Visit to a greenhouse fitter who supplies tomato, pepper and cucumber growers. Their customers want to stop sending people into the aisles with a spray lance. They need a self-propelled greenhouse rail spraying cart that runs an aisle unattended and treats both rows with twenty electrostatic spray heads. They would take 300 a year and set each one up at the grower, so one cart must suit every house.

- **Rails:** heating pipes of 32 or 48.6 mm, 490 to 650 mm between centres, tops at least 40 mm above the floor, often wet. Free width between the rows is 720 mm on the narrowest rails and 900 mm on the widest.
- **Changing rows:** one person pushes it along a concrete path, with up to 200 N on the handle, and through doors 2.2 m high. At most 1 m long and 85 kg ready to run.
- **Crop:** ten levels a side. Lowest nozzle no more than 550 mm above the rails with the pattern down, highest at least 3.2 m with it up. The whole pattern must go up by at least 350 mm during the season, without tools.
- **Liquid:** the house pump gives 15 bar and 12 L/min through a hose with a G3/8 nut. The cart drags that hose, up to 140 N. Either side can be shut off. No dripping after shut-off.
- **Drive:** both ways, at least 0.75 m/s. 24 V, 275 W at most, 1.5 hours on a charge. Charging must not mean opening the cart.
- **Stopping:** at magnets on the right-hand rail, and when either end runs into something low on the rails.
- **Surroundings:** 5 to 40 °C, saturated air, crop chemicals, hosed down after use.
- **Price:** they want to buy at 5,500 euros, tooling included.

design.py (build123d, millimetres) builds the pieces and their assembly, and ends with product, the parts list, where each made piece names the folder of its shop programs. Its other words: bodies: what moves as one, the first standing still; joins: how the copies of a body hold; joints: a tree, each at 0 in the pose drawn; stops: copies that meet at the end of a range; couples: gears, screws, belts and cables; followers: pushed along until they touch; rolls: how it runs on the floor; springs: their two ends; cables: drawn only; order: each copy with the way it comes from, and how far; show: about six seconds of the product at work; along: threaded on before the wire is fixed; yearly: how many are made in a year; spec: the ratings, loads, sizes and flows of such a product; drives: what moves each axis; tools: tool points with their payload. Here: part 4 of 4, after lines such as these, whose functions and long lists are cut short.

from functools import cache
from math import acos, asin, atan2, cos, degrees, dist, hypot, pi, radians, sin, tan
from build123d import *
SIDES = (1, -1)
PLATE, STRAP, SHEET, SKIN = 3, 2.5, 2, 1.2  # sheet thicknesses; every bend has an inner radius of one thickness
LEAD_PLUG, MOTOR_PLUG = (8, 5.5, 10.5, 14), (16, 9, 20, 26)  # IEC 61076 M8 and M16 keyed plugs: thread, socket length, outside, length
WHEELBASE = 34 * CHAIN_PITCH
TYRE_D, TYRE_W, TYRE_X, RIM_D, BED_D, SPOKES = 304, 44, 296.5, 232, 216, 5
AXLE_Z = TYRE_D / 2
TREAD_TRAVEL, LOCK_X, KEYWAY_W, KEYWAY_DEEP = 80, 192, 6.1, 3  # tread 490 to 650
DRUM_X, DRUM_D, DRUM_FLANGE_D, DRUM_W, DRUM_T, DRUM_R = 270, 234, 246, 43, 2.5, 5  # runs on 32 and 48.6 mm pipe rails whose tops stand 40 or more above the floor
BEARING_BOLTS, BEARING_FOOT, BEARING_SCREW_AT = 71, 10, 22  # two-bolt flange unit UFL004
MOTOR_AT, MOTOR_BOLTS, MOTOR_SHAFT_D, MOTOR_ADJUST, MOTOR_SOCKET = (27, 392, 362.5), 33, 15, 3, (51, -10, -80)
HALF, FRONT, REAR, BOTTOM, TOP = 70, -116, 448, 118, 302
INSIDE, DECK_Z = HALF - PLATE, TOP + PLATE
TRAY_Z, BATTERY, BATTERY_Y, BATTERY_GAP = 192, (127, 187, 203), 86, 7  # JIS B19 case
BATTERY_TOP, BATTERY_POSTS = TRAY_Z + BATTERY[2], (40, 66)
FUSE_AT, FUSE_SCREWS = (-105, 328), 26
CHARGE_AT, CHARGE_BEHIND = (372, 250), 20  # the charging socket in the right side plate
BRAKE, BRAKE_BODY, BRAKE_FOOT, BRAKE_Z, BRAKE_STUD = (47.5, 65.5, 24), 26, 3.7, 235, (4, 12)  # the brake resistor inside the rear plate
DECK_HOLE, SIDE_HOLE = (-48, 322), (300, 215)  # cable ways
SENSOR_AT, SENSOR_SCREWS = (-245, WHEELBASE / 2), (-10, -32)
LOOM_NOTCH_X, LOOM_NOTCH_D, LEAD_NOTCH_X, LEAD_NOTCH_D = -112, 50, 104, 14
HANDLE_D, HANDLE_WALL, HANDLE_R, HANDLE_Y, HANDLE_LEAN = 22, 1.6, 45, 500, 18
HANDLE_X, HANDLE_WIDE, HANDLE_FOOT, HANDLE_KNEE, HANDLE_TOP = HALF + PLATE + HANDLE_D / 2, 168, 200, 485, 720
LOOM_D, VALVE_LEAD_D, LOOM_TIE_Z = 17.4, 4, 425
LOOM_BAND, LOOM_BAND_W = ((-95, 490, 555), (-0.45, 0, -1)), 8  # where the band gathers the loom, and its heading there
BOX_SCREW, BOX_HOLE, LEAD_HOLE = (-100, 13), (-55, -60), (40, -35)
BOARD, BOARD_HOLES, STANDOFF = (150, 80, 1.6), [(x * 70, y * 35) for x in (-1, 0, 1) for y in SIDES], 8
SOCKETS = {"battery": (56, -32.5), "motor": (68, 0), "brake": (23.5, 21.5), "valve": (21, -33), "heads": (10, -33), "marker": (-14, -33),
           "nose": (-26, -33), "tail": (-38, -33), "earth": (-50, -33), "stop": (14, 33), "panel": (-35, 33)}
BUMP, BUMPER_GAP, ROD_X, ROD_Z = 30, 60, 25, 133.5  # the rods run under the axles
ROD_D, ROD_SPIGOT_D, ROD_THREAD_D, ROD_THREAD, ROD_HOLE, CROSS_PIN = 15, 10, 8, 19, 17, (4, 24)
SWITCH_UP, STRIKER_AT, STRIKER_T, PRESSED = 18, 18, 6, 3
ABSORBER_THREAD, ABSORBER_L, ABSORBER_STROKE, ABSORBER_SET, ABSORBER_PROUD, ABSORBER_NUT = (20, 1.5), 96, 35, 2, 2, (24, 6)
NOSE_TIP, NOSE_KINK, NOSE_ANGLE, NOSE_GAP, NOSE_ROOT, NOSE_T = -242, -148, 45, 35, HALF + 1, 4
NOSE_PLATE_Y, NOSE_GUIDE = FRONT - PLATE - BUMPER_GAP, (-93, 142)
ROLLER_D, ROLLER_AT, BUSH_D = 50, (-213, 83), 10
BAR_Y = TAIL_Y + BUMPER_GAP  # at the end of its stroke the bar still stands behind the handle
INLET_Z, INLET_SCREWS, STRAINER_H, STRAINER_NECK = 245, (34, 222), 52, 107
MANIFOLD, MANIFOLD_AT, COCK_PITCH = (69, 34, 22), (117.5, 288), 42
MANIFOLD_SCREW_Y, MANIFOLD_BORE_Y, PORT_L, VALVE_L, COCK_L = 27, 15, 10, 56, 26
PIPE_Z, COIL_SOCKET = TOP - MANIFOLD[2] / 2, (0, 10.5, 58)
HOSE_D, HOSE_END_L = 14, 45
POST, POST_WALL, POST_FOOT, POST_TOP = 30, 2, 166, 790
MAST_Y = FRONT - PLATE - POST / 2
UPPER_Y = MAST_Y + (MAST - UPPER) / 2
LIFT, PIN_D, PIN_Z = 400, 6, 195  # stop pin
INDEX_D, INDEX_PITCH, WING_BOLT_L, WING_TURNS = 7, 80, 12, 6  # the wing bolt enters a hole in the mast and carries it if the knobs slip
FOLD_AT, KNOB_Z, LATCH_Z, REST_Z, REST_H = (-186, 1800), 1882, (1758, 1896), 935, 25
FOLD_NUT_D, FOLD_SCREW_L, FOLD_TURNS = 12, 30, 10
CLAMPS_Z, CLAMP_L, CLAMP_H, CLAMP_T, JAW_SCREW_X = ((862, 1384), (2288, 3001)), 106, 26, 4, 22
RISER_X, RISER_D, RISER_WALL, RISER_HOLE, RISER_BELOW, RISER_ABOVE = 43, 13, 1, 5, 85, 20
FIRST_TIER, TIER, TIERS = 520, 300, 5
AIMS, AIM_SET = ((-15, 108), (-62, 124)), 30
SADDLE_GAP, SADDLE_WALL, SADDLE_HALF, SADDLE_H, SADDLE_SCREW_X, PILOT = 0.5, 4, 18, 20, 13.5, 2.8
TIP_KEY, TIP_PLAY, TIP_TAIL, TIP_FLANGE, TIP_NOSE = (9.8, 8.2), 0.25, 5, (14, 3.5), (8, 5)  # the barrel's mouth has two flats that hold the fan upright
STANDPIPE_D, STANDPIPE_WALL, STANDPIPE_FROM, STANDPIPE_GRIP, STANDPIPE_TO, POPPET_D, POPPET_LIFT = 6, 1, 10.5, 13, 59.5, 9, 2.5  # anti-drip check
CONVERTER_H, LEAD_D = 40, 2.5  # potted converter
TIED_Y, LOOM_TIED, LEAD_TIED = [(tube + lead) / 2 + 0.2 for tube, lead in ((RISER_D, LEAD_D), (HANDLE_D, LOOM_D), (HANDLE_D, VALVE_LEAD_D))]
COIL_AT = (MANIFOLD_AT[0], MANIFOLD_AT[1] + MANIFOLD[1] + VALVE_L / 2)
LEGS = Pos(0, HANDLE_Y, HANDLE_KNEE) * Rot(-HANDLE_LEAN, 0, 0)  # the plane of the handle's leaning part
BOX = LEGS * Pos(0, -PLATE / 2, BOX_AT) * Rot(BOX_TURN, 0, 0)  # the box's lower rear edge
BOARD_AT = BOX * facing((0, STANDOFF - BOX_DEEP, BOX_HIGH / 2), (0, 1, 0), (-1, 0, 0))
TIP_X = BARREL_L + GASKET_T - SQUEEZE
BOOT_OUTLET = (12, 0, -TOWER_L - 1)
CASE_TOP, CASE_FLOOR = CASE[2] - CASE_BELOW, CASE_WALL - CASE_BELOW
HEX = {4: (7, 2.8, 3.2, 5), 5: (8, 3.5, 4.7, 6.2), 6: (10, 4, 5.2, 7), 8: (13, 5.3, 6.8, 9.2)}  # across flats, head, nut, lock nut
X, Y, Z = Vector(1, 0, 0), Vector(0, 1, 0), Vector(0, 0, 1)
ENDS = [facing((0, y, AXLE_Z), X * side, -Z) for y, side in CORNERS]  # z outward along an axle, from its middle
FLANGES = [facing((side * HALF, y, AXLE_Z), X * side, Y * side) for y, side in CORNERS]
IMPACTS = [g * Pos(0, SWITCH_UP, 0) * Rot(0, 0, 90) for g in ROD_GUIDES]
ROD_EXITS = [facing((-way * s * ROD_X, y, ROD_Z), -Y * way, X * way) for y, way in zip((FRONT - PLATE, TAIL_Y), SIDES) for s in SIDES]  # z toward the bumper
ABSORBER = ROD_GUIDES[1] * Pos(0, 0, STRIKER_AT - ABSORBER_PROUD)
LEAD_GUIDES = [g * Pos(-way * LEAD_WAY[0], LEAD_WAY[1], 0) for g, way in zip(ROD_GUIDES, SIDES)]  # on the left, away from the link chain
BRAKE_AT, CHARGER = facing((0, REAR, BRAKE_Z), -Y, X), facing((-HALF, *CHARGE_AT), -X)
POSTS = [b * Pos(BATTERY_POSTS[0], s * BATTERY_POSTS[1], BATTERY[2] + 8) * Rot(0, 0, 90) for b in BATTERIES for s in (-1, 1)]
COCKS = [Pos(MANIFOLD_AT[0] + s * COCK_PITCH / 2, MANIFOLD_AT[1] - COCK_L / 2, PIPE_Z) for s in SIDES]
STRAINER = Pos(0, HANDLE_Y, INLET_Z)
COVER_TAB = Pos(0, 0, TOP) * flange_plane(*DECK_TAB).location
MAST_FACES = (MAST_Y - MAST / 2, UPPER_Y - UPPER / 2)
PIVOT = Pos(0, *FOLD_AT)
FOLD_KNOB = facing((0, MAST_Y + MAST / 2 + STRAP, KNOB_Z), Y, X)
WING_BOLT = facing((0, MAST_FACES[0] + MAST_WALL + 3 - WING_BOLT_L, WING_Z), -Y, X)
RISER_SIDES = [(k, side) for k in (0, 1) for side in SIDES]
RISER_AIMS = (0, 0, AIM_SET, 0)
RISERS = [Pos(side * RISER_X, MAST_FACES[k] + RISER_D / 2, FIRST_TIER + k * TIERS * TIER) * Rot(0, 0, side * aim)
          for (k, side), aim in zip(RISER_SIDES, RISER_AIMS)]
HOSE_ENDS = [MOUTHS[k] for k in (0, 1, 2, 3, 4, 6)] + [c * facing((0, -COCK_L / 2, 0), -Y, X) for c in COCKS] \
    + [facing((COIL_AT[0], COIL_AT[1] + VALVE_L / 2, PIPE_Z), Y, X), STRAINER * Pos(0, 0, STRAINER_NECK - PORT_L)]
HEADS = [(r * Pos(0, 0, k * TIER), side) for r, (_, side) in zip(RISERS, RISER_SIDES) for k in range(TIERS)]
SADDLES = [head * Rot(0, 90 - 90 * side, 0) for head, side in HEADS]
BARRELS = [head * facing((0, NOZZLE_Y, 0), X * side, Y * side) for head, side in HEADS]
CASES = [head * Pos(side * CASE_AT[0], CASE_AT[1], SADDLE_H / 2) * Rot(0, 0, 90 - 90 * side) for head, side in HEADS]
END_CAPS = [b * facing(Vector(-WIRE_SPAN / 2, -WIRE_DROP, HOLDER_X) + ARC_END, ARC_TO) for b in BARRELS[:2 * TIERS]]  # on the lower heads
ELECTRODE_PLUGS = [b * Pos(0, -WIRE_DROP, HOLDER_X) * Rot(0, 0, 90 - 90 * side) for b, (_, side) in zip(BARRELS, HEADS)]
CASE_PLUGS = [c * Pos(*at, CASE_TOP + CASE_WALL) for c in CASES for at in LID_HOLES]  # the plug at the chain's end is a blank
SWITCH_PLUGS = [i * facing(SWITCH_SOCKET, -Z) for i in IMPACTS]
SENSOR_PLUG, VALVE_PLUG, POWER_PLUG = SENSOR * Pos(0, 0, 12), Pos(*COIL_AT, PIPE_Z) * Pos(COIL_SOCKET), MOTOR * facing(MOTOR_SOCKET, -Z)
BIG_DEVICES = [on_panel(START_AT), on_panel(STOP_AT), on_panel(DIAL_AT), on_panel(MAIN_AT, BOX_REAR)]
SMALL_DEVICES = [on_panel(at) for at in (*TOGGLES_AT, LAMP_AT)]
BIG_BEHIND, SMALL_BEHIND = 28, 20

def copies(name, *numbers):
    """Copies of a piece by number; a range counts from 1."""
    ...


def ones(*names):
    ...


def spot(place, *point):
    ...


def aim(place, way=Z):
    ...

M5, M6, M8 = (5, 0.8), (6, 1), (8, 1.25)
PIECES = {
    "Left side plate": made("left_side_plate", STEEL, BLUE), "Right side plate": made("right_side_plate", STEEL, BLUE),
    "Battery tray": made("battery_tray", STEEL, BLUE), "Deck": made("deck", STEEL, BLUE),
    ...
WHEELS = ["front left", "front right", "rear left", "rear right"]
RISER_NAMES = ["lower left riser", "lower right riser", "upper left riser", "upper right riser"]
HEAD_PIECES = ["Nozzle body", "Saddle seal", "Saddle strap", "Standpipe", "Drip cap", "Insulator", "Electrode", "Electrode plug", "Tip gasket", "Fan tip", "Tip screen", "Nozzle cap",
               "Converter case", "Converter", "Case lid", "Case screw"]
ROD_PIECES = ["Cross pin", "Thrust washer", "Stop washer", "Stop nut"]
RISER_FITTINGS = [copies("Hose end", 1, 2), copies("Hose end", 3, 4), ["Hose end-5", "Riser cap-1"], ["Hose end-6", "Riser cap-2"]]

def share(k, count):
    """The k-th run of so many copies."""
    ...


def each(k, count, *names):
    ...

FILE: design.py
BODIES = {
    "chassis": ["Left side plate-1"],
    "front axle": ["Axle-1", "Link sprocket-1", "Axle key-1", "Link set screw-1", *each(0, 2, "Bearing insert", "Bearing set screw")],
    "rear axle": ["Axle-2", "Link sprocket-2", "Axle sprocket-1", *copies("Axle key", 2, 3), "Link set screw-2", "Sprocket set screw-1", *each(1, 2, "Bearing insert", "Bearing set screw")],
    "motor shaft": ["Gearmotor shaft-1", "Motor sprocket-1", "Motor key-1", "Motor set screw-1"],
    **{f"{w} drum": each(k, 1, "Wheel sleeve", "Tread bolt", "Tread nut", "Hub disc", "Rail drum", "Hub washer", "Hub bolt") + each(k, 4, "Drum bolt") + each(k, 2, "Hub inner ring") for k, w in enumerate(WHEELS)},
    **{f"{w} tyre": each(k, 1, "Wheel centre", "Tyre") + each(k, 2, "Hub outer ring") for k, w in enumerate(WHEELS)},
    "nose": ones("Left nose arm", "Right nose arm", "Nose plate", "Nose striker", "Roller bush", "Roller bolt", "Roller nut") + each(0, 2, "Nose rod", *ROD_PIECES),
    "nose roller": ["Nose roller-1"],
    "tail": ones("Tail bar", "Tail striker", "Shock absorber", "Absorber nut") + each(0, 2, "Tail rod", "Bar plug") + each(1, 2, *ROD_PIECES) + each(2, 2, "Cross pin"),
    "nose plunger": ["Switch plunger-1"], "tail plunger": ["Switch plunger-2"], "absorber plunger": ["Absorber plunger-1"],
    "left cock": ["Cock lever-1"], "right cock": ["Cock lever-2"],
    "lower mast": ones("Lower mast", "Stop pin", "Mast rest", "Latch plate", "Knob ferrule", "Fold bush", "Fold bolt", "Pivot nut", "Lower plug", "Fold strap")
    + each(0, 2, "Lower cheek", "Lower spacer", "Clamp plate", "Lower clamp bolt", "Clamp nut") + each(0, 4, "Clamp jaw", "Jaw bolt"),
    "upper mast": ones("Upper mast", "Fold nut", "Upper plug") + each(0, 2, "Upper cheek", "Upper spacer", "Upper clamp bolt") + each(1, 2, "Clamp plate", "Clamp nut") + each(1, 4, "Clamp jaw", "Jaw bolt"),
    "fold knob": ["Fold knob-1"], "lift pin": ["Wing bolt-1"],
    **{name: each(k, 1, "Riser") + each(k, 2, "Riser nipple") + RISER_FITTINGS[k] + each(k, TIERS, *HEAD_PIECES) + each(k, 2 * TIERS, "Saddle screw", "Lead plug")
       + each(k, TIERS - 1, "Cable tie") + each(k, TIERS * (k < 2), "End cap") for k, name in enumerate(RISER_NAMES)},
    **{f"check {n + 1}": [f"Drip poppet-{n + 1}"] for n in range(len(HEADS))},
}


def joined(how, first, others):
    return [[first, other, how] for other in others]


def paired(how, first, second, count):
    return [[f"{first}-{k + 1}", f"{second}-{k + 1}", how] for k in range(count)]


JOINS = [
    # MIG welds on the painted frame, TIG welds on stainless steel and the box
    *[j for part in ones("Battery tray", "Deck") for j in joined("weld", part, ones("Left side plate", "Right side plate"))],
    *joined("weld", "Post-1", ["Front plate-1", *each(0, 2, "Knob nut", "Post nut")]), *joined("weld", "Tail bracket-1", ones("Rear plate", "Hose fairlead")),
    *joined("weld", "Battery tray-1", each(0, 2, "Rod guide")), ["Front plate-1", "Post doubler-1", "weld"],
    *joined("weld", "Handle-1", ["Cross plate-1", *each(0, 2, "Handle lug")]), ["Box shell-1", "Box panel-1", "weld"],
    *joined("weld", "Nose plate-1", ones("Left nose arm", "Right nose arm") + each(0, 2, "Nose rod")), ["Left nose arm-1", "Right nose arm-1", "weld"],
    *joined("weld", "Tail bar-1", each(0, 2, "Tail rod")), *paired("weld", "Hub disc", "Wheel sleeve", 4),
    *joined("weld", "Lower mast-1", ones("Mast rest", "Latch plate") + each(0, 2, "Lower cheek")), *joined("weld", "Upper mast-1", ["Fold nut-1", *each(0, 2, "Upper cheek")]),
    *joined("weld", "Latch plate-1", each(0, 2, "Lower cheek")), *[j for k in range(4) for j in joined("weld", f"Riser-{k + 1}", each(k, 2, "Riser nipple"))],
    *joined("weld", "Box lid-1", each(0, len(BOARD_HOLES), "Standoff")),  # capacitor welds
    *joined("press", "Left side plate-1", copies("Frame nut", 1, 2, 5, 6, 13)), *joined("press", "Right side plate-1", copies("Frame nut", 3, 4, 7, 8, 14)),
    *joined("press", "Deck-1", each(2, 4, "Frame nut") + each(0, 6, "Deck nut")), ["Battery tray-1", "Frame nut-15", "press"], *joined("press", "Belly pan-1", each(0, 2, "Pan nut")),
    *joined("press", "Front plate-1", copies("End nut", 1, 2)), *joined("press", "Rear plate-1", copies("End nut", 3, 4, 5, 6) + each(0, 4, "Brake stud")),
    *joined("press", "Box panel-1", each(0, 4, "Box nut")),
    ["Lower mast-1", "Lower plug-1", "press"], ["Upper mast-1", "Upper plug-1", "press"], *joined("press", "Tail bar-1", each(0, 2, "Bar plug")),
    *joined("press", "Handle-1", each(0, 2, "Handle plug")), *paired("press", "Electrode", "End cap", len(END_CAPS)), *paired("press", "Insulator", "Electrode plug", len(HEADS)),
    *[j for k in range(2) for j in joined("press", f"Battery-{k + 1}", each(k, 2, "Terminal boot"))],
    # Other fits, clamps and ties
    *[[rod, f"Cross pin-{k + 1}", "press"] for k, rod in enumerate(each(0, 2, "Nose rod", "Tail rod", "Tail rod"))],
    *joined("crimp", "Box shell-1", each(0, 2, "Lid nut")), *joined("crimp", "Box panel-1", each(1, 2, "Lid nut")),
    ["Lower mast-1", "Stop pin-1", "press"], ["Lower mast-1", "Fold strap-1", "tie"], *joined("tie", "Handle-1", ones("Loom tie", "Lead tie")),
    *[j for k in range(4) for j in joined("tie", f"Riser-{k + 1}", each(k, TIERS - 1, "Cable tie"))],
    *[[f"Saddle strap-{n + 1}", f"Riser-{n // TIERS + 1}", "clamp"] for n in range(len(HEADS))],
    *[j for k in range(4) for j in joined("press", f"Wheel centre-{k + 1}", each(k, 2, "Hub outer ring"))],
    ["Grommet-1", "Right side plate-1", "snap"], ["Grommet-2", "Rod guide-1", "snap"], ["Grommet-3", "Rod guide-2", "snap"], ["Deck grommet-1", "Deck-1", "snap"],
    *joined("snap", "Box shell-1", ones("Box grommet", "Lead grommet")), ["Hose grommet-1", "Tail bracket-1", "snap"], ["Lid gasket-1", "Box lid-1", "glue"],
    *[j for k, plate in enumerate(ones("Front plate", "Tail bracket") + each(0, 2, "Rod guide")) for j in joined("snap", plate, each(k, 2, "Rod bush"))],
    *[j for k in range(2) for j in joined("clamp", f"Battery-{k + 1}", each(k, 2, "Battery clamp"))],
    *paired("press", "Nozzle body", "Standpipe", len(HEADS)), *paired("press", "Nozzle body", "Insulator", len(HEADS)), *paired("press", "Fan tip", "Tip screen", len(HEADS)),
    *paired("overmould", "Insulator", "Electrode", len(HEADS)),
    *paired("glue", "Converter", "Converter case", len(HEADS)),
    *paired("glue", "Case lid", "Converter case", len(HEADS)),  # solvent cement
]


def joint(name, kind, on, moves, at, axis, **more):
    return {"name": name, "type": kind, "on": on, "moves": moves, "at": list(at), "axis": list(axis), **more}


# A riser can be shifted in its clamps until the saddle above the one or the saddle below the other meets a jaw.
SADDLE_REACH = (SADDLE_H + CLAMP_H) / 2
RISER_SHIFT = [(SADDLE_REACH - min((FIRST_TIER - z) % TIER for z in levels), min((z - FIRST_TIER) % TIER for z in levels) - SADDLE_REACH) for levels in CLAMPS_Z]
JOINTS = [
    joint("travel", "hinge", "chassis", "rear axle", (0, WHEELBASE, AXLE_Z), X),
    joint("front axle", "hinge", "chassis", "front axle", (0, 0, AXLE_Z), X),
    joint("motor shaft", "hinge", "chassis", "motor shaft", MOTOR_AT, X),
    *[joint(f"{w} tread", "slide", f"{w.split()[0]} axle", f"{w} drum", spot(e, 0, 0, LOCK_X), aim(e), range=[0, TREAD_TRAVEL], holds_by=[f"Tread bolt-{k + 1}", f"Axle-{k // 2 + 1}"])
      for k, (w, e) in enumerate(zip(WHEELS, ENDS))],
    *[joint(f"{w} tyre", "hinge", f"{w} drum", f"{w} tyre", spot(e, 0, 0, TYRE_X), X) for w, e in zip(WHEELS, ENDS)],
    joint("nose bumper", "slide", "chassis", "nose", (0, NOSE_PLATE_Y, ROD_Z), Y, range=[0, BUMP]),
    joint("nose roller", "hinge", "nose", "nose roller", (0, *ROLLER_AT), X),
    joint("tail bumper", "slide", "chassis", "tail", (0, BAR_Y, ROD_Z), -Y, range=[0, BUMP]),
    *[joint(f"{end} plunger", "slide", "chassis", f"{end} plunger", spot(i), aim(i, -Z), range=[-PRESSED, PRESSED]) for end, i in zip(("nose", "tail"), IMPACTS)],
    joint("absorber", "slide", "tail", "absorber plunger", spot(ABSORBER), aim(ABSORBER, -Z), range=[-ABSORBER_SET, ABSORBER_STROKE - ABSORBER_SET]),
    *[joint(f"{side} cock", "hinge", "chassis", f"{side} cock", spot(c), Z, range=[0, 90], holds_by=[f"Cock lever-{k + 1}", f"Cock-{k + 1}"])
      for k, (side, c) in enumerate(zip(("left", "right"), COCKS))],
    joint("lift", "slide", "chassis", "lower mast", (0, MAST_Y, POST_TOP), Z, range=[0, LIFT], after={"lift pin": WING_TURNS * 360}, holds_by=["Star knob-2", "Lower mast-1"]),
    joint("lift pin", "screw", "chassis", "lift pin", spot(WING_BOLT), -Y, range=[0, (WING_BOLT_L + 1) * 360], pitch=M6[1], comes_out=True, holds_by=["Wing bolt-1", "Post nut-1"]),
    joint("fold", "hinge", "lower mast", "upper mast", spot(PIVOT), X, range=[0, 180], after={"fold knob": FOLD_TURNS * 360}, holds_by=["Fold knob-1", "Fold nut-1"]),
    joint("fold knob", "screw", "lower mast", "fold knob", spot(FOLD_KNOB), Y, range=[0, FOLD_TURNS * 360], pitch=M8[1], holds_by=["Fold knob-1", "Knob ferrule-1"]),
    *[joint(name.replace("riser", "aim"), "turn-slide", ("lower mast", "upper mast")[k], name, spot(r), Z * side,
            range={"turn": [end - turn for end in AIMS[k]], "slide": sorted(side * end for end in RISER_SHIFT[k])},
            holds_by=[f"Clamp jaw-{4 * k + (1 if side > 0 else 2)}", f"Riser-{n + 1}"])
      for n, (name, r, (k, side), turn) in enumerate(zip(RISER_NAMES, RISERS, RISER_SIDES, RISER_AIMS))],
    # The pump's pressure lifts each poppet off its standpipe; the 0.26 bar of the standing column does not
    *[joint(f"check {n + 1}", "slide", RISER_NAMES[n // TIERS], f"check {n + 1}", spot(s, 0, -STANDPIPE_TO, 0), aim(s, -Y), range=[0, POPPET_LIFT], holds_by="load")
      for n, s in enumerate(SADDLES)],
]
STOPS = [
    *[{"joint": f"{w} tread", "at": at, "between": [f"Tread bolt-{k + 1}", f"Axle-{k // 2 + 1}"]} for k, w in enumerate(WHEELS) for at in (0, TREAD_TRAVEL)],
    *[{"joint": "lift", "at": at, "between": ["Stop pin-1", "Post-1"]} for at in (0, LIFT)],
    {"joint": "fold", "at": 0, "between": ["Upper mast-1", "Latch plate-1"]}, {"joint": "fold", "at": 180, "between": ["Upper mast-1", "Mast rest-1"]},
    {"joint": "nose bumper", "at": 0, "between": ["Thrust washer-1", "Rod bush-1"]}, {"joint": "nose bumper", "at": BUMP, "between": ["Nose plate-1", "Post-1"]},
    {"joint": "tail bumper", "at": 0, "between": ["Thrust washer-3", "Rod bush-3"]}, {"joint": "tail bumper", "at": BUMP, "between": ["Cross pin-5", "Rear plate-1"]},
]


# Order of assembly
def put(what, way=None, travel=40, **more):
    step = {"put": [what] if isinstance(what, str) else what, **more}
    return {**step, "from": [round(v, 4) for v in way], "travel": travel} if way is not None else step


def group(name, *steps):
    return {"group": name, "steps": list(steps)}


def sided(name, count, way, travel=40):
    """The left copies from that way, then the right ones from the other."""
    return [put(copies(name, share(k, count)), way * side, travel) for k, side in enumerate(SIDES)]


def wheel_steps(k):
    out, n = Vector(aim(ENDS[k])), k + 1
    return [group(f"hub {n}", put(f"Wheel sleeve-{n}"), put(f"Hub disc-{n}", out, 60), put(f"Rail drum-{n}", out, 100), put(each(k, 4, "Drum bolt"), out, 60),
                  group(f"wheel {n}", put(each(k, 1, "Wheel centre", "Tyre")),
                        *[put(each(2 * k + i, 1, "Hub inner ring", "Hub outer ring"), out * way, 20) for i, way in enumerate((-1, 1))]),
                  put(f"@wheel {n}", out, 50), put(f"Hub washer-{n}", out, 20), put(f"Hub bolt-{n}", out, 20)),
            put(f"@hub {n}", out, 130), group(f"lock {n}", put(f"Tread bolt-{n}"), put(f"Tread nut-{n}", -Z, 20)), put(f"@lock {n}", Z, 20)]


def riser_steps(k):
    heads, out, back = share(k, TIERS), Vector(aim(BARRELS[k * TIERS])), Vector(aim(RISERS[k], Y))
    asides = [step for n in heads for step in (
        group(f"electrode {n + 1}", put(f"Electrode-{n + 1}"), put(f"Insulator-{n + 1}", -out, 20),
              *[put(f"End cap-{n + 1}", aim(cap), 10) for cap in END_CAPS[n:n + 1]]),
        group(f"tip {n + 1}", put(f"Fan tip-{n + 1}"), put(f"Tip screen-{n + 1}", -out, 10)),
        group(f"converter {n + 1}", put(f"Converter case-{n + 1}"), put(f"Converter-{n + 1}", Z, 65), put(f"Case lid-{n + 1}", Z, 12)))]
    return group(RISER_NAMES[k], put(f"Riser-{k + 1}"), put(f"Riser nipple-{2 * k + 1}", -Z, 15), put(f"Riser nipple-{2 * k + 2}", Z, 15), *asides,
                 put(copies("Saddle seal", heads), -back, 10), put(copies("Nozzle body", heads), -back, 15), put(copies("Saddle strap", heads), back, 15),
                 put(each(k, 2 * TIERS, "Saddle screw"), back, 30), put(copies("Standpipe", heads), -back, 65), *[put(each(n, 1, "Drip cap", "Drip poppet"), -back, 15) for n in heads],
                 *[put(f"@electrode {n + 1}", out, 40) for n in heads], put(copies("Tip gasket", heads), out, 20),
                 *[put(f"@tip {n + 1}", out, 30) for n in heads], put(copies("Nozzle cap", heads), out, 20),
                 *[put(f"@converter {n + 1}", Z, 50) for n in heads], put(copies("Case screw", heads), Z, 40),
                 put(each(k, 2 * TIERS, "Lead plug"), Z, 10), put(copies("Electrode plug", heads), -out, 20),
                 put(RISER_FITTINGS[k][0], -Z, 15), put(RISER_FITTINGS[k][1], Z, 15), put(each(k, TIERS - 1, "Cable tie"), in_place="tied"))


def clamp_steps(k):
    level = ("Lower", "Upper")[k]
    steps = [put(each(k, 2, "Clamp plate"), -Y, 20), put(each(0, 2, f"{level} spacer"), Y, 30), put(each(0, 2, f"{level} clamp bolt"), -Y, 45), put(each(k, 2, "Clamp nut"), Y, 20)]
    for i, side in enumerate(SIDES):
        jaws = (4 * k + i + 1, 4 * k + i + 3)
        steps += [riser_steps(2 * k + i), put(f"@{RISER_NAMES[2 * k + i]}", X * side, 150), put(copies("Clamp jaw", *jaws), Y, 30), put(copies("Jaw bolt", *jaws), -Y, 25)]
    return steps


def side_steps(k):
    """A side plate takes its nuts before it is welded."""
    return [put(f"{('Left', 'Right')[k]} side plate-1"), put(each(k, 2, "Frame nut"), Y, 10), put(each(k + 2, 2, "Frame nut"), -Y, 10), put(f"Frame nut-{13 + k}", -X * SIDES[k], 10)]


def bearing_steps(k):
    out = Vector(aim(FLANGES[k]))
    return [put(each(k, 1, "Bearing housing", "Bearing insert"), out, 240), put(each(k, 2, "Bearing bolt"), out, 30),
            put(each(k, 2, "Bearing nut"), -out, 12.5), put(f"Bearing set screw-{k + 1}", Z, 15)]


def guide_steps(k):
    """An inner guide takes its bushes, its grommet and its switch from below."""
    way = Y * SIDES[k]
    return [put(each(k + 2, 2, "Rod bush"), path=[list(-way * 8), [0, 0, -30]]), put(f"Grommet-{k + 2}", path=[list(-way * 8), [0, 0, -70]]),
            put(each(k, 1, "Impact switch", "Switch plunger"), path=[list(-way * 20), [0, 0, -70]]),
            put(f"Switch nut-{k + 1}", path=[list(way * 16), [0, 0, -70]]), put(SWITCH_PLUG_NAMES[k], path=[list(-way * 8), [0, 0, -70]])]


def onto_rods(k, *pieces):
    """One after the other, from below and onto the inner ends of a bumper's rods."""
    return [put(piece, path=[list(Y * SIDES[k] * (ROD_THREAD + 1)), [0, 0, -60]]) for piece in (*pieces, each(k, 2, "Stop washer"), each(k, 2, "Stop nut"))]


def device_steps(name, nut, place, behind):
    out = Vector(aim(place))
    return [put(name, out, 35), put(nut, path=[list(-out * behind), list(BOX_FRONT * 140)])]


BIG_NAMES, SMALL_NAMES = ones("Start button", "Stop button", "Speed dial", "Main switch"), [*each(0, 3, "Toggle switch"), "Battery lamp-1"]
*SWITCH_PLUG_NAMES, SENSOR_PLUG_NAME, VALVE_PLUG_NAME = copies("Lead plug", range(len(CASE_PLUGS), len(CASE_PLUGS) + 4))
BOX_FRONT, BOX_UP = Vector(aim(BOX, -Y)), Vector(aim(BOX))
ORDER = [
    *side_steps(0), group("tray", put("Battery tray-1"), put("Frame nut-15", -Z, 10), put(each(0, 2, "Rod guide"), -Z, 10)), put("@tray", -X),
    group("right side", *side_steps(1)), put("@right side", -X),
    group("deck", put("Deck-1"), put(each(2, 4, "Frame nut") + each(0, 4, "Deck nut"), -Z, 10), put(copies("Deck nut", 5, 6), aim(COVER_TAB), 10)), put("@deck", Z),
    put("Grommet-1", -X, 10), put("Deck grommet-1", -Z, 10), put("Charging socket-1", -X, 25), put("Socket nut-1", X, 20), put("Socket cap-1", -X, 15),
    group("front axle", put("Axle-1"), put("Axle key-1", Z, 10), put("Link sprocket-1", -X, 290), put("Link set screw-1", -Y, 15)),
    group("rear axle", put("Axle-2"), put(copies("Axle key", 2, 3), Z, 10), put("Link sprocket-2", -X, 290), put("Axle sprocket-1", X, 290),
          put("Link set screw-2", -Y, 15), put("Sprocket set screw-1", Y, 15)),
    put("@front axle", -Z, 80), put("@rear axle", -Z, 80), *[step for k in range(4) for step in bearing_steps(k)],
    put("Motor bracket-1", Z), put(each(0, 4, "Foot bolt"), Z, 20),
    group("gearmotor", put(ones("Gearmotor", "Gearmotor shaft")), put("Motor key-1", Z, 10)), put("@gearmotor", -X, 50), put(each(0, 4, "Motor bolt"), X, 20), put("Motor plug-1", -X, 15),
    put("Motor sprocket-1", X, 35), put("Motor set screw-1", Y, 15), put("Link chain-1", in_place="threaded"), put("Drive chain-1", in_place="threaded"),
    put("Chain shoe-1", path=[[0, 0, -2], [44, 0, 0], [0, 0, -70]]), put("Shoe bolt-1", -X, 55), put("Shoe nut-1", X, 20),
    put("Chain guard-1", X, 50), put(each(0, 2, "Guard screw"), Z, 20),
    group("handle", put("Handle-1"), put("Cross plate-1", Vector(aim(LEGS, Y))), put("Handle lug-1", -X, 10), put("Handle lug-2", X, 10), put(each(0, 2, "Handle plug"), -Z, 15)),
    put("@handle", Y, 100), *sided("Handle bolt", 2, X, 25), *sided("Handle nut", 2, -X, 18),
    *guide_steps(0), *guide_steps(1),
    # Each bumper is sprung and pinned in its end plate on the bench, and goes in with it
    group("nose", put("Nose plate-1"), put("Left nose arm-1", X), put("Right nose arm-1", -X), put(each(0, 2, "Nose rod"), Y, 20),
          group("roller", put("Roller bush-1"), put("Nose roller-1", X, 40)), put("@roller", -Z, 50), put("Roller bolt-1", X, 55), put("Roller nut-1", -X, 15),
          put(each(0, 2, "Bumper spring"), Y, 290)),
    group("front end", put("Front plate-1"), put(copies("End nut", 1, 2), Z, 10), put("Post doubler-1", Y, 10), put("Post-1", -Y), put(each(0, 2, "Knob nut", "Post nut"), -Y, 10),
          put(each(0, 2, "Rod bush"), Y, 10), put("@nose", -Y, 270), put(each(0, 2, "Thrust washer"), Y, 230), put("Cross pin-1", -X, 25), put("Cross pin-2", X, 25)),
    put("@front end", -Y, 230), put(each(0, 4, "End bolt"), -Y, 20), *sided("Guide bush", 1, X, 10), *sided("Guide washer", 1, X, 10), *sided("Guide bolt", 1, X, 20),
    *onto_rods(0, "Nose striker-1"),
    group("absorber", put("Tail striker-1"), put(ones("Shock absorber", "Absorber plunger"), -Y, 15), put("Absorber nut-1", -Y, 135)),
    put("@absorber", -Z, 60),  # it is held in line while the tail rods enter its striker
    group("tail", put("Tail bar-1"), put(each(0, 2, "Tail rod"), -Y, 25), *sided("Bar plug", 1, X, 15), put(each(1, 2, "Bumper spring"), -Y, 390)),
    group("rear end", put("Rear plate-1"), put(copies("End nut", 3, 4), Z, 10), put(copies("End nut", 5, 6), -Y, 10), put(each(0, 4, "Brake stud"), Y, 15), put("Tail bracket-1", Y),
          put("Hose fairlead-1", path=[[0, -6, 0], [0, 0, -60]]), put("Hose grommet-1", -Z, 10), put("Brake resistor-1", -Y, 15), put(each(0, 4, "Brake nut"), -Y, 25),
          put(each(1, 2, "Rod bush"), path=[[0, -8, 0], [0, 0, -30]]), put(each(1, 2, "Thrust washer"), -Z, 30), put("@tail", Y, 330), put(copies("Cross pin", 3, 4, 5, 6), -Z, 25)),
    put("@rear end", Y, 240), put(each(1, 4, "End bolt"), Y, 20), *onto_rods(1),
    group("pan", put("Belly pan-1"), put(each(0, 2, "Pan nut"), Z, 10), put("Sensor arm-1", -Z), put(each(0, 2, "Arm bolt"), -Z, 15),
          put("Marker sensor-1", -Z, 30), put("Sensor nut-1", Z, 25), put("Sensor nut-2", -Z, 65), put(SENSOR_PLUG_NAME, Z, 10)),
    put("@pan", -Z), put(each(0, 4, "Pan screw"), -Z, 15),
    group("valves", put("Manifold-1"), put("Port plug-1", X, 10), put("Solenoid valve-1", Y, 15), *[put(each(k, 1, "Cock", "Cock lever"), -Y, 15) for k in (0, 1)],
          put(copies("Hose end", 7, 8), -Y, 15), put("Hose end-9", Y, 15)),
    put("@valves", -Z, 70), put(each(0, 2, "Manifold screw"), Z, 20), put(VALVE_PLUG_NAME, Z, 10),
    group("inlet", put("Inlet bracket-1"), put("Strainer-1", Z, 45), put("Strainer nut-1", -Z, 40), put("Hose end-10", Z, 15)),
    put("@inlet", Y, 70), put(each(0, 2, "Inlet bolt"), Y, 15), put("Fuse holder-1", Z), put(each(0, 2, "Fuse screw"), Z, 30),
    *[step for k in range(4) for step in wheel_steps(k)],
    group("panel", put("Box panel-1"), put(each(0, 4, "Box nut"), aim(LEGS, -Y), 10)),
    group("box", put("Box shell-1"), put("@panel", -BOX_FRONT, 30), put(ones("Box grommet", "Lead grommet"), -BOX_UP, 10),
          *[step for k in (3, 2, 1, 0) for step in device_steps(SMALL_NAMES[k], f"Toggle nut-{k + 1}", SMALL_DEVICES[k], SMALL_BEHIND)],
          *[step for k in (3, 1, 2, 0) for step in device_steps(BIG_NAMES[k], f"Button nut-{k + 1}", BIG_DEVICES[k], BIG_BEHIND)],
          *sided("Lid nut", 1, X, 15), put(each(1, 2, "Lid nut"), BOX_UP, 15),
          group("lid", put("Box lid-1"), put(each(0, len(BOARD_HOLES), "Standoff"), -BOX_FRONT, 45), put("Lid gasket-1", -BOX_FRONT, 45), put("Control board-1", -BOX_FRONT, 50),
                put(each(0, len(BOARD_HOLES), "Board screw"), -BOX_FRONT, 50)),
          put("@lid", BOX_FRONT, 50), *sided("Lid screw", 1, X, 15), put(each(1, 2, "Lid screw"), BOX_UP, 15)),
    put("@box", Vector(aim(LEGS, -Y)), 60), put(each(0, 4, "Box bolt"), aim(LEGS, Y), 20), put(ones("Loom tie", "Lead tie", "Loom band"), in_place="tied"),
    group("lower mast", put("Lower mast-1"), put("Mast rest-1", X, 30), *sided("Lower cheek", 1, X, 10), put("Latch plate-1", Y, 10),
          put("Lower plug-1", Z, 15), put("Fold strap-1", -Z, 820), *clamp_steps(0)),  # the strap slides on, wound up, before the clamps bar its way
    put("@lower mast", Z, 720), put("Stop pin-1", -X, 35), put(each(0, 2, "Star knob", "Wing bolt"), -Y, 20),
    group("upper mast", put("Upper mast-1"), *sided("Upper cheek", 1, X, 10), put("Fold nut-1", Y, 30), put("Upper plug-1", Z, 15), put("Fold bush-1", X, 30), *clamp_steps(1)),
    put("@upper mast", Z, 120), put("Fold bolt-1", X, 45), put("Pivot nut-1", -X, 15), put(ones("Knob ferrule", "Fold knob"), Y, 20),
    put("Battery rod-1", Z, 140), put(each(0, 2, "Battery"), Z, 230), put("Battery bar-1", Z, 30), put("Battery wing nut-1", Z, 25),
    put(each(0, 4, "Battery clamp"), Z, 25), put(each(0, 4, "Terminal boot"), Z, 30),
    put("Cover-1", path=[[0, 0, 120], [400, 0, 0]]), put(each(0, 2, "Cover screw"), Vector(aim(COVER_TAB, -Z)), 15),
]


# Hoses and cables
def cable(d, finish, *stations):
    """A way through stations: a body's name, then its points, each alone or with its direction."""
    body, points = "chassis", []
    for station in stations:
        if isinstance(station, str):
            body = station
        else:
            points.append((body, *map(Vector, station)) if isinstance(station, list) else (body, Vector(station), None))
    through = []
    for k, (body, at, way) in enumerate(points):
        if way is None:
            way = (points[k + 1][1] - at).normalized() + (at - points[k - 1][1]).normalized()
        through.append([body, [round(v, 2) for v in at], [round(v, 3) for v in way.normalized()]])
    return {"d": d, "finish": finish, "through": through}


def on(place, point, way=None, side=1):
    """A station in a piece's own frame; side -1 mirrors it for the right."""
    at = tuple(spot(place, side * point[0], *point[1:]))
    return at if way is None else [at, aim(place, Vector(side * way.X, way.Y, way.Z))]


def ferrule(number, way):
    return on(HOSE_ENDS[number - 1], (0, 0, HOSE_END_L), way)


def fold_loop(n, radius, angles=(90, 180, 270)):
    """One turn behind the fold, from the lower riser n to the riser above it."""
    side = SIDES[n]
    ring = Pos(side * RISER_X, MAST_FACES[0] + RISER_D / 2, FOLD_AT[1] + 31) * Rot(0, 0, side * 58)
    turn = [((62 - radius * cos(radians(a)), 14 * cos(radians(a / 2)), 1.17 * radius * sin(radians(a))),
             Vector(sin(radians(a)), 0, 1.17 * cos(radians(a)))) for a in angles]
    return [on(ring, point, way, side) for point, way in turn]


def plugged(place, way, plug=LEAD_PLUG):
    """Out of a plug (way Z) or into it (way -Z)."""
    return on(place, (0, 0, plug[3]), way)

def from_head(n):
    """From a converter's inner plug to the back of the riser."""
    head, side = HEADS[n]
    return [plugged(CASE_PLUGS[2 * n + 1], Z), on(head, (22, 14, 84), side=side), on(head, (2, 13, 118), Z, side)]


def to_head(n):
    """Up behind the saddle and over the converter into its outer plug."""
    head, side = HEADS[n]
    way = (((2, 15, -55), Z), ((2, 15, 15), Z), ((24, 22, 56), None), ((59, 16, 67), X))
    return [on(head, point, heading, side) for point, heading in way] + [plugged(CASE_PLUGS[2 * n], -Z)]


def head_link(n):
    if (n + 1) % TIERS:
        return cable(LEAD_D, SHEATH, RISER_NAMES[n // TIERS], *from_head(n), on(HEADS[n][0], (0, TIED_Y, TIER / 2), Z), *to_head(n + 1))
    k, above = n // TIERS, n + TIERS + 1
    return cable(LEAD_D, SHEATH, RISER_NAMES[k], plugged(CASE_PLUGS[2 * n + 1], Z), *fold_loop(k, 48, (0, 90, 180, 270)), RISER_NAMES[k + 2],
                 on(HEADS[above][0], (6, 17, -130), Z, SIDES[k]), *to_head(above))


def socket(name, shift=0):
    x, y = SOCKETS[name]
    return on(BOARD_AT, (x + shift, y, BOARD[2] + 9), Z)


def loom(k):
    """Core k of the bundle from the control box into the cover; 0 is its middle."""
    across_x, up = (6.4 * cos(2 * pi * k / 7), 6.4 * sin(2 * pi * k / 7)) if k else (0, 0)
    hole = spot(BOX, *BOX_HOLE, 0)
    way = [(hole, aim(BOX, -Z)), LOOM_BAND, ((-109, 495, 475), (0, 0.08, -1)), ((-HANDLE_X - LOOM_TIED, HANDLE_Y, LOOM_TIE_Z), -Z),
           ((-112, 514, 365), -Z), ((-112, 472, 316), -Y)]
    return [[Vector(at) + X * across_x + X.cross(Vector(heading)).normalized() * up, heading] for at, heading in way]


def hairpin(x, y, z, radius):
    """A turn across the control box, toward the side that x lies on. It is the slack that lets the lid come 100 mm off with its board."""
    way = X if x > 0 else -X
    return [on(BOX, tuple(Vector(x, y, z) + out * radius), heading) for out, heading in ((-Y, way), (way, Y), (Y, -way))]


def from_board(name, k, z, shift=0):
    """From a socket on the board's lower edge, round a hairpin at that height and through the loom."""
    return [socket(name, shift), *hairpin(64, -74, z, 14), on(BOX, (BOX_HOLE[0] + 30, BOX_HOLE[1], z), -X), *loom(k)]


def panel_lead(place, behind, name, shift):
    at, out = socket(name, shift)
    far = 68 if (BOX.inverse() * place).position.X < 0 else -48
    return cable(LEAD_D, SHEATH, on(place, (0, 0, -behind), -Z), *[[p, -Vector(way)] for p, way in hairpin(far, -80, 46, 9)[::-1]], [at, -Vector(out)])


def terminal(k, way):
    return on(POSTS[k], (0, 26, 6), way)


def deck_way(k):
    """Place k of the six in the deck's grommet, from above."""
    x, y = DECK_HOLE[0] + 4.5 * cos(pi * k / 3), DECK_HOLE[1] + 4.5 * sin(pi * k / 3)
    return [[(x, y, DECK_Z + 2), -Z], [(x, y, TOP - 2), -Z]]


def down_the_deck(k, lane):
    """Side by side under the motor, and down through the deck's grommet."""
    (x, y, _), _ = deck_way(k)[0]
    return [[(-72 + 6 * lane, MOTOR_AT[1], DECK_Z + 9), (0.2, -1, 0)], [(x, y + 18, DECK_Z + 18 + DECK_HOLE[1] - y), -Y], *deck_way(k)]


def from_charger(k, shift):
    """From a pole of the charging socket up through the deck's grommet."""
    return [on(CHARGER, (0, shift, -CHARGE_BEHIND), -Z), [(-32 - shift, 354, 254), -Y], (-42 - shift, 312, 268), *[[at, -way] for at, way in deck_way(k)[::-1]]]


HOSE, SHEATH, RED, GREEN = "#e6a21e rubber", "black rubber", "#b02020 rubber", "#3f8a3a rubber"
TOP_HEADS = (3 * TIERS - 1, 4 * TIERS - 1)
SERVICE_LOOP = [[(88 + a / 36, 380 - 47 * sin(radians(a)), DECK_Z + 51 - 47 * cos(radians(a))), (0, -cos(radians(a)), sin(radians(a)))]
                for a in range(0, 361, 90)]  # pays out as the mast is lifted
MANIFOLD_EARTH = (MANIFOLD_AT[0] - COCK_PITCH / 2, MANIFOLD_AT[1] + MANIFOLD_SCREW_Y)
# The two feed hoses hang slack enough for the whole lift, and the loops for the fold.
HOSES = [
    cable(HOSE_D, HOSE, ferrule(10, Z), [(62, 523, 456), X], [(121, 524, 337), -Z], [(COIL_AT[0], 478, PIPE_Z), -Y], ferrule(9, -Z)),
    cable(HOSE_D, HOSE, ferrule(7, Z), (143, 102, 247), (158, 6, 184), (148, -130, 170), (90, -174, 216), RISER_NAMES[0], ferrule(1, -Z)),
    cable(HOSE_D, HOSE, ferrule(8, Z), (97, 92, 262), (104, 4, 200), (109, -152, 190), (25, -195, 212), RISER_NAMES[1], ferrule(3, -Z)),
    *[cable(HOSE_D, HOSE, RISER_NAMES[n], ferrule(2 + 2 * n, Z), *fold_loop(n, 60), RISER_NAMES[n + 2], ferrule(5 + n, -Z)) for n in (0, 1)],
]
# Rails: 24 V, 20 A from two batteries in series through the fuse and the main switch (4 mm2) to J1;
#   AUX, 24 V 2 A behind F1; RUN, which is AUX behind the stop button (J3); 5 V 0.1 A from U2.
# Charging: the keyed socket lies between the fuse and the main switch (2 x 2.5 mm2), so the cart charges switched off and with its cover on.
#   Air enters by the notch over the cocks and carries the batteries' gas out through the cover's vents.
# Motor: 10.5 A, reversed by K1 and K2 (16 A), and limited to 16 A and 252 W by Q1 or Q7 and their shunt; J2, 2 x 2.5 mm2.
#   U1 takes 2 s to bring it to full speed.
# Brake: when RUN falls or the controller drops its relay, the motor works through J12 into the 2.7 ohm resistor on the rear plate: 6.5 A, 20 N m, 0.25 g at the most.
#   Hauled along the rail at 0.5 m/s, the cart puts 37 W into it; U1 tries it before each run.
# Valve: 0.42 A from RUN by Q4, J4. Twenty converters: 0.42 A from RUN by Q5, J5, plugged in a chain up the left side and down the right.
#   The chain's third core joins their range inputs: open, they give 4.5 kV; pulled low by Q8, as the voltage toggle asks, 7.5 kV.
# Marker sensor J6, nose switch J7, tail switch J8: inputs of U1; a bumper's switch opens in the first 2 mm of its stroke,
#   and by its end-of-line resistor U1 tells a sound lead from a broken or shorted one.
# Start button, toggles, dial and lamp: J9.
# Earth: the converters return to the batteries' minus. R22 (10k) and J11 tie that to the liquid at the inlet, so a fault to the frame passes 2.4 mA;
#   the manifold is bonded through a bearing and the drums to the rail.
CABLES = HOSES + [
    cable(5, RED, terminal(1, Y), (-24, BATTERY_Y, BATTERY_TOP + 15), terminal(2, -Y)),
    cable(4.5, RED, terminal(3, Y), (-35, 272, 409), (-85, 318, 375), [(FUSE_AT[0] + 10, FUSE_AT[1], DECK_Z + 26), -Z]),
    cable(4.5, RED, on(BIG_DEVICES[3], (0, -4, -BIG_BEHIND), -Z), *loom(2), (-110, MOTOR_AT[1], DECK_Z + 9), [(FUSE_AT[0] - 8, FUSE_AT[1] + 10, DECK_Z + 12), -Y]),
    cable(4.5, RED, socket("battery", 3.6), *hairpin(20, -66, 34, 20), on(BIG_DEVICES[3], (0, 4, -BIG_BEHIND), Z)),
    cable(4.5, SHEATH, *from_board("battery", 5, 28, -3.6), (-82, MOTOR_AT[1], DECK_Z + 8), (-70, 320, 322), (-56, 305, 382), (-52, 262, 404), (-57, BATTERY_Y, 399),
          (-44, -40, 404), terminal(0, -Y)),
    cable(LEAD_D, SHEATH, *from_board("earth", 6.75, 12)[:-1], (-92, 522, 338), (-48, 516, 326), on(STRAINER, (-7.5, 0, STRAINER_H + 12), X)),
    cable(LEAD_D, GREEN, [(*MANIFOLD_EARTH, TOP - MANIFOLD[2]), -Z], (104, 298, 195), on(FLANGES[2], (-BEARING_BOLTS / 2, 0, BEARING_FOOT + HEX[8][1]), -Z)),
    cable(8, SHEATH, socket("motor"), *hairpin(8, -54, 34, 24), *loom(0), plugged(POWER_PLUG, -Z, MOTOR_PLUG)),
    cable(VALVE_LEAD_D, SHEATH, socket("valve"), *hairpin(62, -72, 32, 16)[:2], on(BOX, (58, -42, 28), Y / 2 - X), on(BOX, (*LEAD_HOLE, SKIN + 2), -Z), on(BOX, (*LEAD_HOLE, -2), -Z),
          (74, 508, 572), (90, 497, 531), (98, 490, 485), [(HANDLE_X + LEAD_TIED, HANDLE_Y, LOOM_TIE_Z), -Z], (102, 506, 345), [(LEAD_NOTCH_X, 488, DECK_Z + 3), -Y],
          (106, 450, 312), (116, 412, 345), [(COIL_AT[0], COIL_AT[1] + 26, 380), -Y], plugged(VALVE_PLUG, -Z)),
    cable(4.5, SHEATH, socket("brake"), *hairpin(64, -74, 42, 14), on(BOX, (BOX_HOLE[0] + 30, BOX_HOLE[1], 33), -X), *loom(1), *down_the_deck(1, 3),
          (-22, 360, 286), (-2, 415, 290), on(BRAKE_AT, (0, BRAKE[1] / 2, BRAKE[2] / 2), -Y)),
    cable(3.6, RED, *from_charger(4, 3), (-60, 302, 332), (-98, 310, 358), [(FUSE_AT[0] - 10, FUSE_AT[1], DECK_Z + 26), -Z]),
    cable(3.6, SHEATH, *from_charger(5, -3), (-48, 303, 382), (-46, 262, 402), (-52, BATTERY_Y, 398), (-39, -36, 401), on(POSTS[0], (0, 26, 10), -Y)),
    cable(LEAD_D, SHEATH, *from_board("heads", 7.25, 35), (-75, 458, 309), (0, 458, 308), (74, 450, 308), (88, 420, 309), *SERVICE_LOOP, (92, 335, 311), (91, 300, 311), [(112, 253, 318), (0.25, -1, 0)],
          (95, 95, 331), (88, -43, 397), (70, -104, 458), RISER_NAMES[0], *to_head(0)[1:]),
    cable(4, SHEATH, *from_board("marker", 3, 24), *down_the_deck(3, 0), (-50, 308, 250), [(-INSIDE, *SIDE_HOLE), -X], [(-HALF - 2, *SIDE_HOLE), -X],
          (-125, 262, 228), (-180, 190, 258), (-232, SENSOR_AT[1], 215), plugged(SENSOR_PLUG, -Z)),  # its arch pays out as the tread widens
    cable(4, SHEATH, *from_board("nose", 4, 20), *down_the_deck(0, 2), (-14, 308, 235), (14, 292, 182),  # both guides' grommets grip it, taut and far from the chains
          on(LEAD_GUIDES[1], (0, 0, -10), Z), on(LEAD_GUIDES[1], (0, 0, PLATE), Z), on(LEAD_GUIDES[0], (0, 0, PLATE), -Z), on(LEAD_GUIDES[0], (0, 0, -40), -Z),
          [(11, 20, 167), -X], plugged(SWITCH_PLUGS[0], -Z)),
    cable(4, SHEATH, *from_board("tail", 6, 16), *down_the_deck(2, 1), (-18, 318, 215), plugged(SWITCH_PLUGS[1], -Z)),
    panel_lead(BIG_DEVICES[1], BIG_BEHIND, "stop", 0),
    *[panel_lead(place, behind, "panel", 3.2 * k - 8) for k, (place, behind) in
      enumerate([(BIG_DEVICES[0], BIG_BEHIND), *[(place, SMALL_BEHIND) for place in SMALL_DEVICES], (BIG_DEVICES[2], BIG_BEHIND)])],
    *[head_link(n) for n in range(len(HEADS)) if n not in TOP_HEADS],
    cable(LEAD_D, SHEATH, RISER_NAMES[2], plugged(CASE_PLUGS[2 * TOP_HEADS[0] + 1], Z), on(HEADS[TOP_HEADS[0]][0], (16, 24, 54), -Z), on(HEADS[TOP_HEADS[0]][0], (6, 26, 10), -Z - X / 2),
          [(0, UPPER_Y + 22, FIRST_TIER + (2 * TIERS - 1) * TIER - 36), -X], RISER_NAMES[3], on(HEADS[TOP_HEADS[1]][0], (6, 26, 10), Z + X / 2, -1),
          on(HEADS[TOP_HEADS[1]][0], (16, 24, 54), Z, -1), plugged(CASE_PLUGS[2 * TOP_HEADS[1] + 1], -Z)),
    # High-voltage leads, each from a converter to the plug on its electrode
    *[cable(LEAD_D, SHEATH, RISER_NAMES[n // TIERS], on(case, (0, 0, CASE_FLOOR - 16), -Z), on(head, (40, -10, -46), side=side), on(plug, BOOT_OUTLET, -X))
      for n, ((head, side), case, plug) in enumerate(zip(HEADS, CASES, ELECTRODE_PLUGS))],
]

RUN, RUN_TURN = 1200, round(1200 / pi / DRUM_D * 360)
AIMED = [f"{name.replace('riser', 'aim')}.turn" for name in RISER_NAMES]
PIN_OUT, PIN_IN = [{"move": {"lift pin": turns * 360}, "seconds": 0.3} for turns in (WING_TURNS, 0)]
SHOW = [
    PIN_OUT, {"move": {"lift": LIFT, **dict(zip(AIMED, (25, 25, 25 - AIM_SET, 25)))}, "seconds": 1}, PIN_IN,
    {"move": {"roll": RUN, "travel": RUN_TURN}, "seconds": 1.5, "steady": True},
    {"move": {"roll": 0, "travel": 0}, "seconds": 1.5, "steady": True},
    PIN_OUT, {"move": {"lift": 0, **dict(zip(AIMED, (0, 0, 0, 0))), **{f"{w} tread": TREAD_TRAVEL for w in WHEELS}, "fold knob": FOLD_TURNS * 360}, "seconds": 1},
    {"move": {"lift pin": 0, "fold": 180}, "seconds": 1.5},
]
SPEC = {
    "size": [640, 849, 3280], "grams": 67000, "volts": 24, "watts": 275, "mates": [["Strainer-1", "G3/8"]],
    "loads": [{"on": "Strainer-1", "newtons": 140, "way": [0, 1, 0]}, {"on": "Handle-1", "newtons": 200, "way": [0, -1, 0]},
              {"on": "Left nose arm-1", "newtons": 900, "way": [0, 1, 0], "at": [0, NOSE_TIP, 88]}, {"on": "Tail bar-1", "newtons": 900, "way": [0, -1, 0]},
              {"in": "Riser-1", "bar": 15}, {"in": "Manifold-1", "bar": 15}, {"in": "Nozzle body-1", "bar": 15}],
    "flows": [*[{"of": "water", "bar": 15, "in": spot(HOSE_ENDS[8], 0, 0, HOSE_END_L - 2), "out": spot(HOSE_ENDS[6 + k], 0, 0, HOSE_END_L - 2),
                 "open": {f"{side} cock": 0}, "shut": {f"{side} cock": 90}, "bore": 5} for k, side in enumerate(("left", "right"))],
              {"of": "water", "bar": 15, "in": spot(HOSE_ENDS[0], 0, 0, HOSE_END_L - 2), "out": spot(BARRELS[0], 0, 0, TIP_X),
               "open": {"check 1": POPPET_LIFT}, "shut": {"check 1": 0}, "bore": 2.5}],
}

product = {
    "name": "Greenhouse rail spraying cart with twenty electrostatic heads",
    "yearly": 300,
    "pieces": PIECES, "bodies": BODIES, "joins": JOINS, "joints": JOINTS, "stops": STOPS,
    "couples": [{"follows": "motor shaft", "drive": "travel", "between": ["Motor sprocket-1", "Axle sprocket-1"], "belt": "Drive chain-1"},
                {"follows": "front axle", "drive": "travel", "between": ["Link sprocket-1", "Link sprocket-2"], "belt": "Link chain-1"}],
    "followers": [*[{"joint": f"{end} plunger", "between": [f"Switch plunger-{k}", f"{end.title()} striker-1"], "toward": -1} for k, end in ((1, "nose"), (2, "tail"))],
                  {"joint": "absorber", "between": ["Absorber plunger-1", "Nose striker-1"], "toward": -1}],
    "springs": [{"copy": f"Bumper spring-{k + 1}", "from": ["chassis", spot(e)], "to": [("nose", "tail")[k // 2], spot(e, 0, 0, BUMPER_GAP)]} for k, e in enumerate(ROD_EXITS)],
    "rolls": {"along": [0, -1, 0], "wheels": [[f"{w} tyre", f"Tyre-{k + 1}"] for k, w in enumerate(WHEELS)]},
    # 0.64 N m x 30 x 0.8 in the gearhead, x 18 / 13 x 0.95 in the chain: 170 N at the drums against 140 N of hose; 72 rpm is 0.88 m/s, with full batteries
    "drives": [{"joint": "travel", "by": ["Gearmotor-1", "Gearmotor shaft-1"], "rated": 20, "peak": 30, "speed": 433}],
    "cables": CABLES,
    "order": ORDER,
    "tools": [{"on": f"Fan tip-{n + 1}", "at": spot(BARRELS[n], 0, 0, TIP_X + TIP_FLANGE[1] + TIP_NOSE[1]), "payload_kg": 0} for n in TOP_HEADS],  # it carries nothing but its spray
    "show": SHOW,
    "spec": SPEC,
}
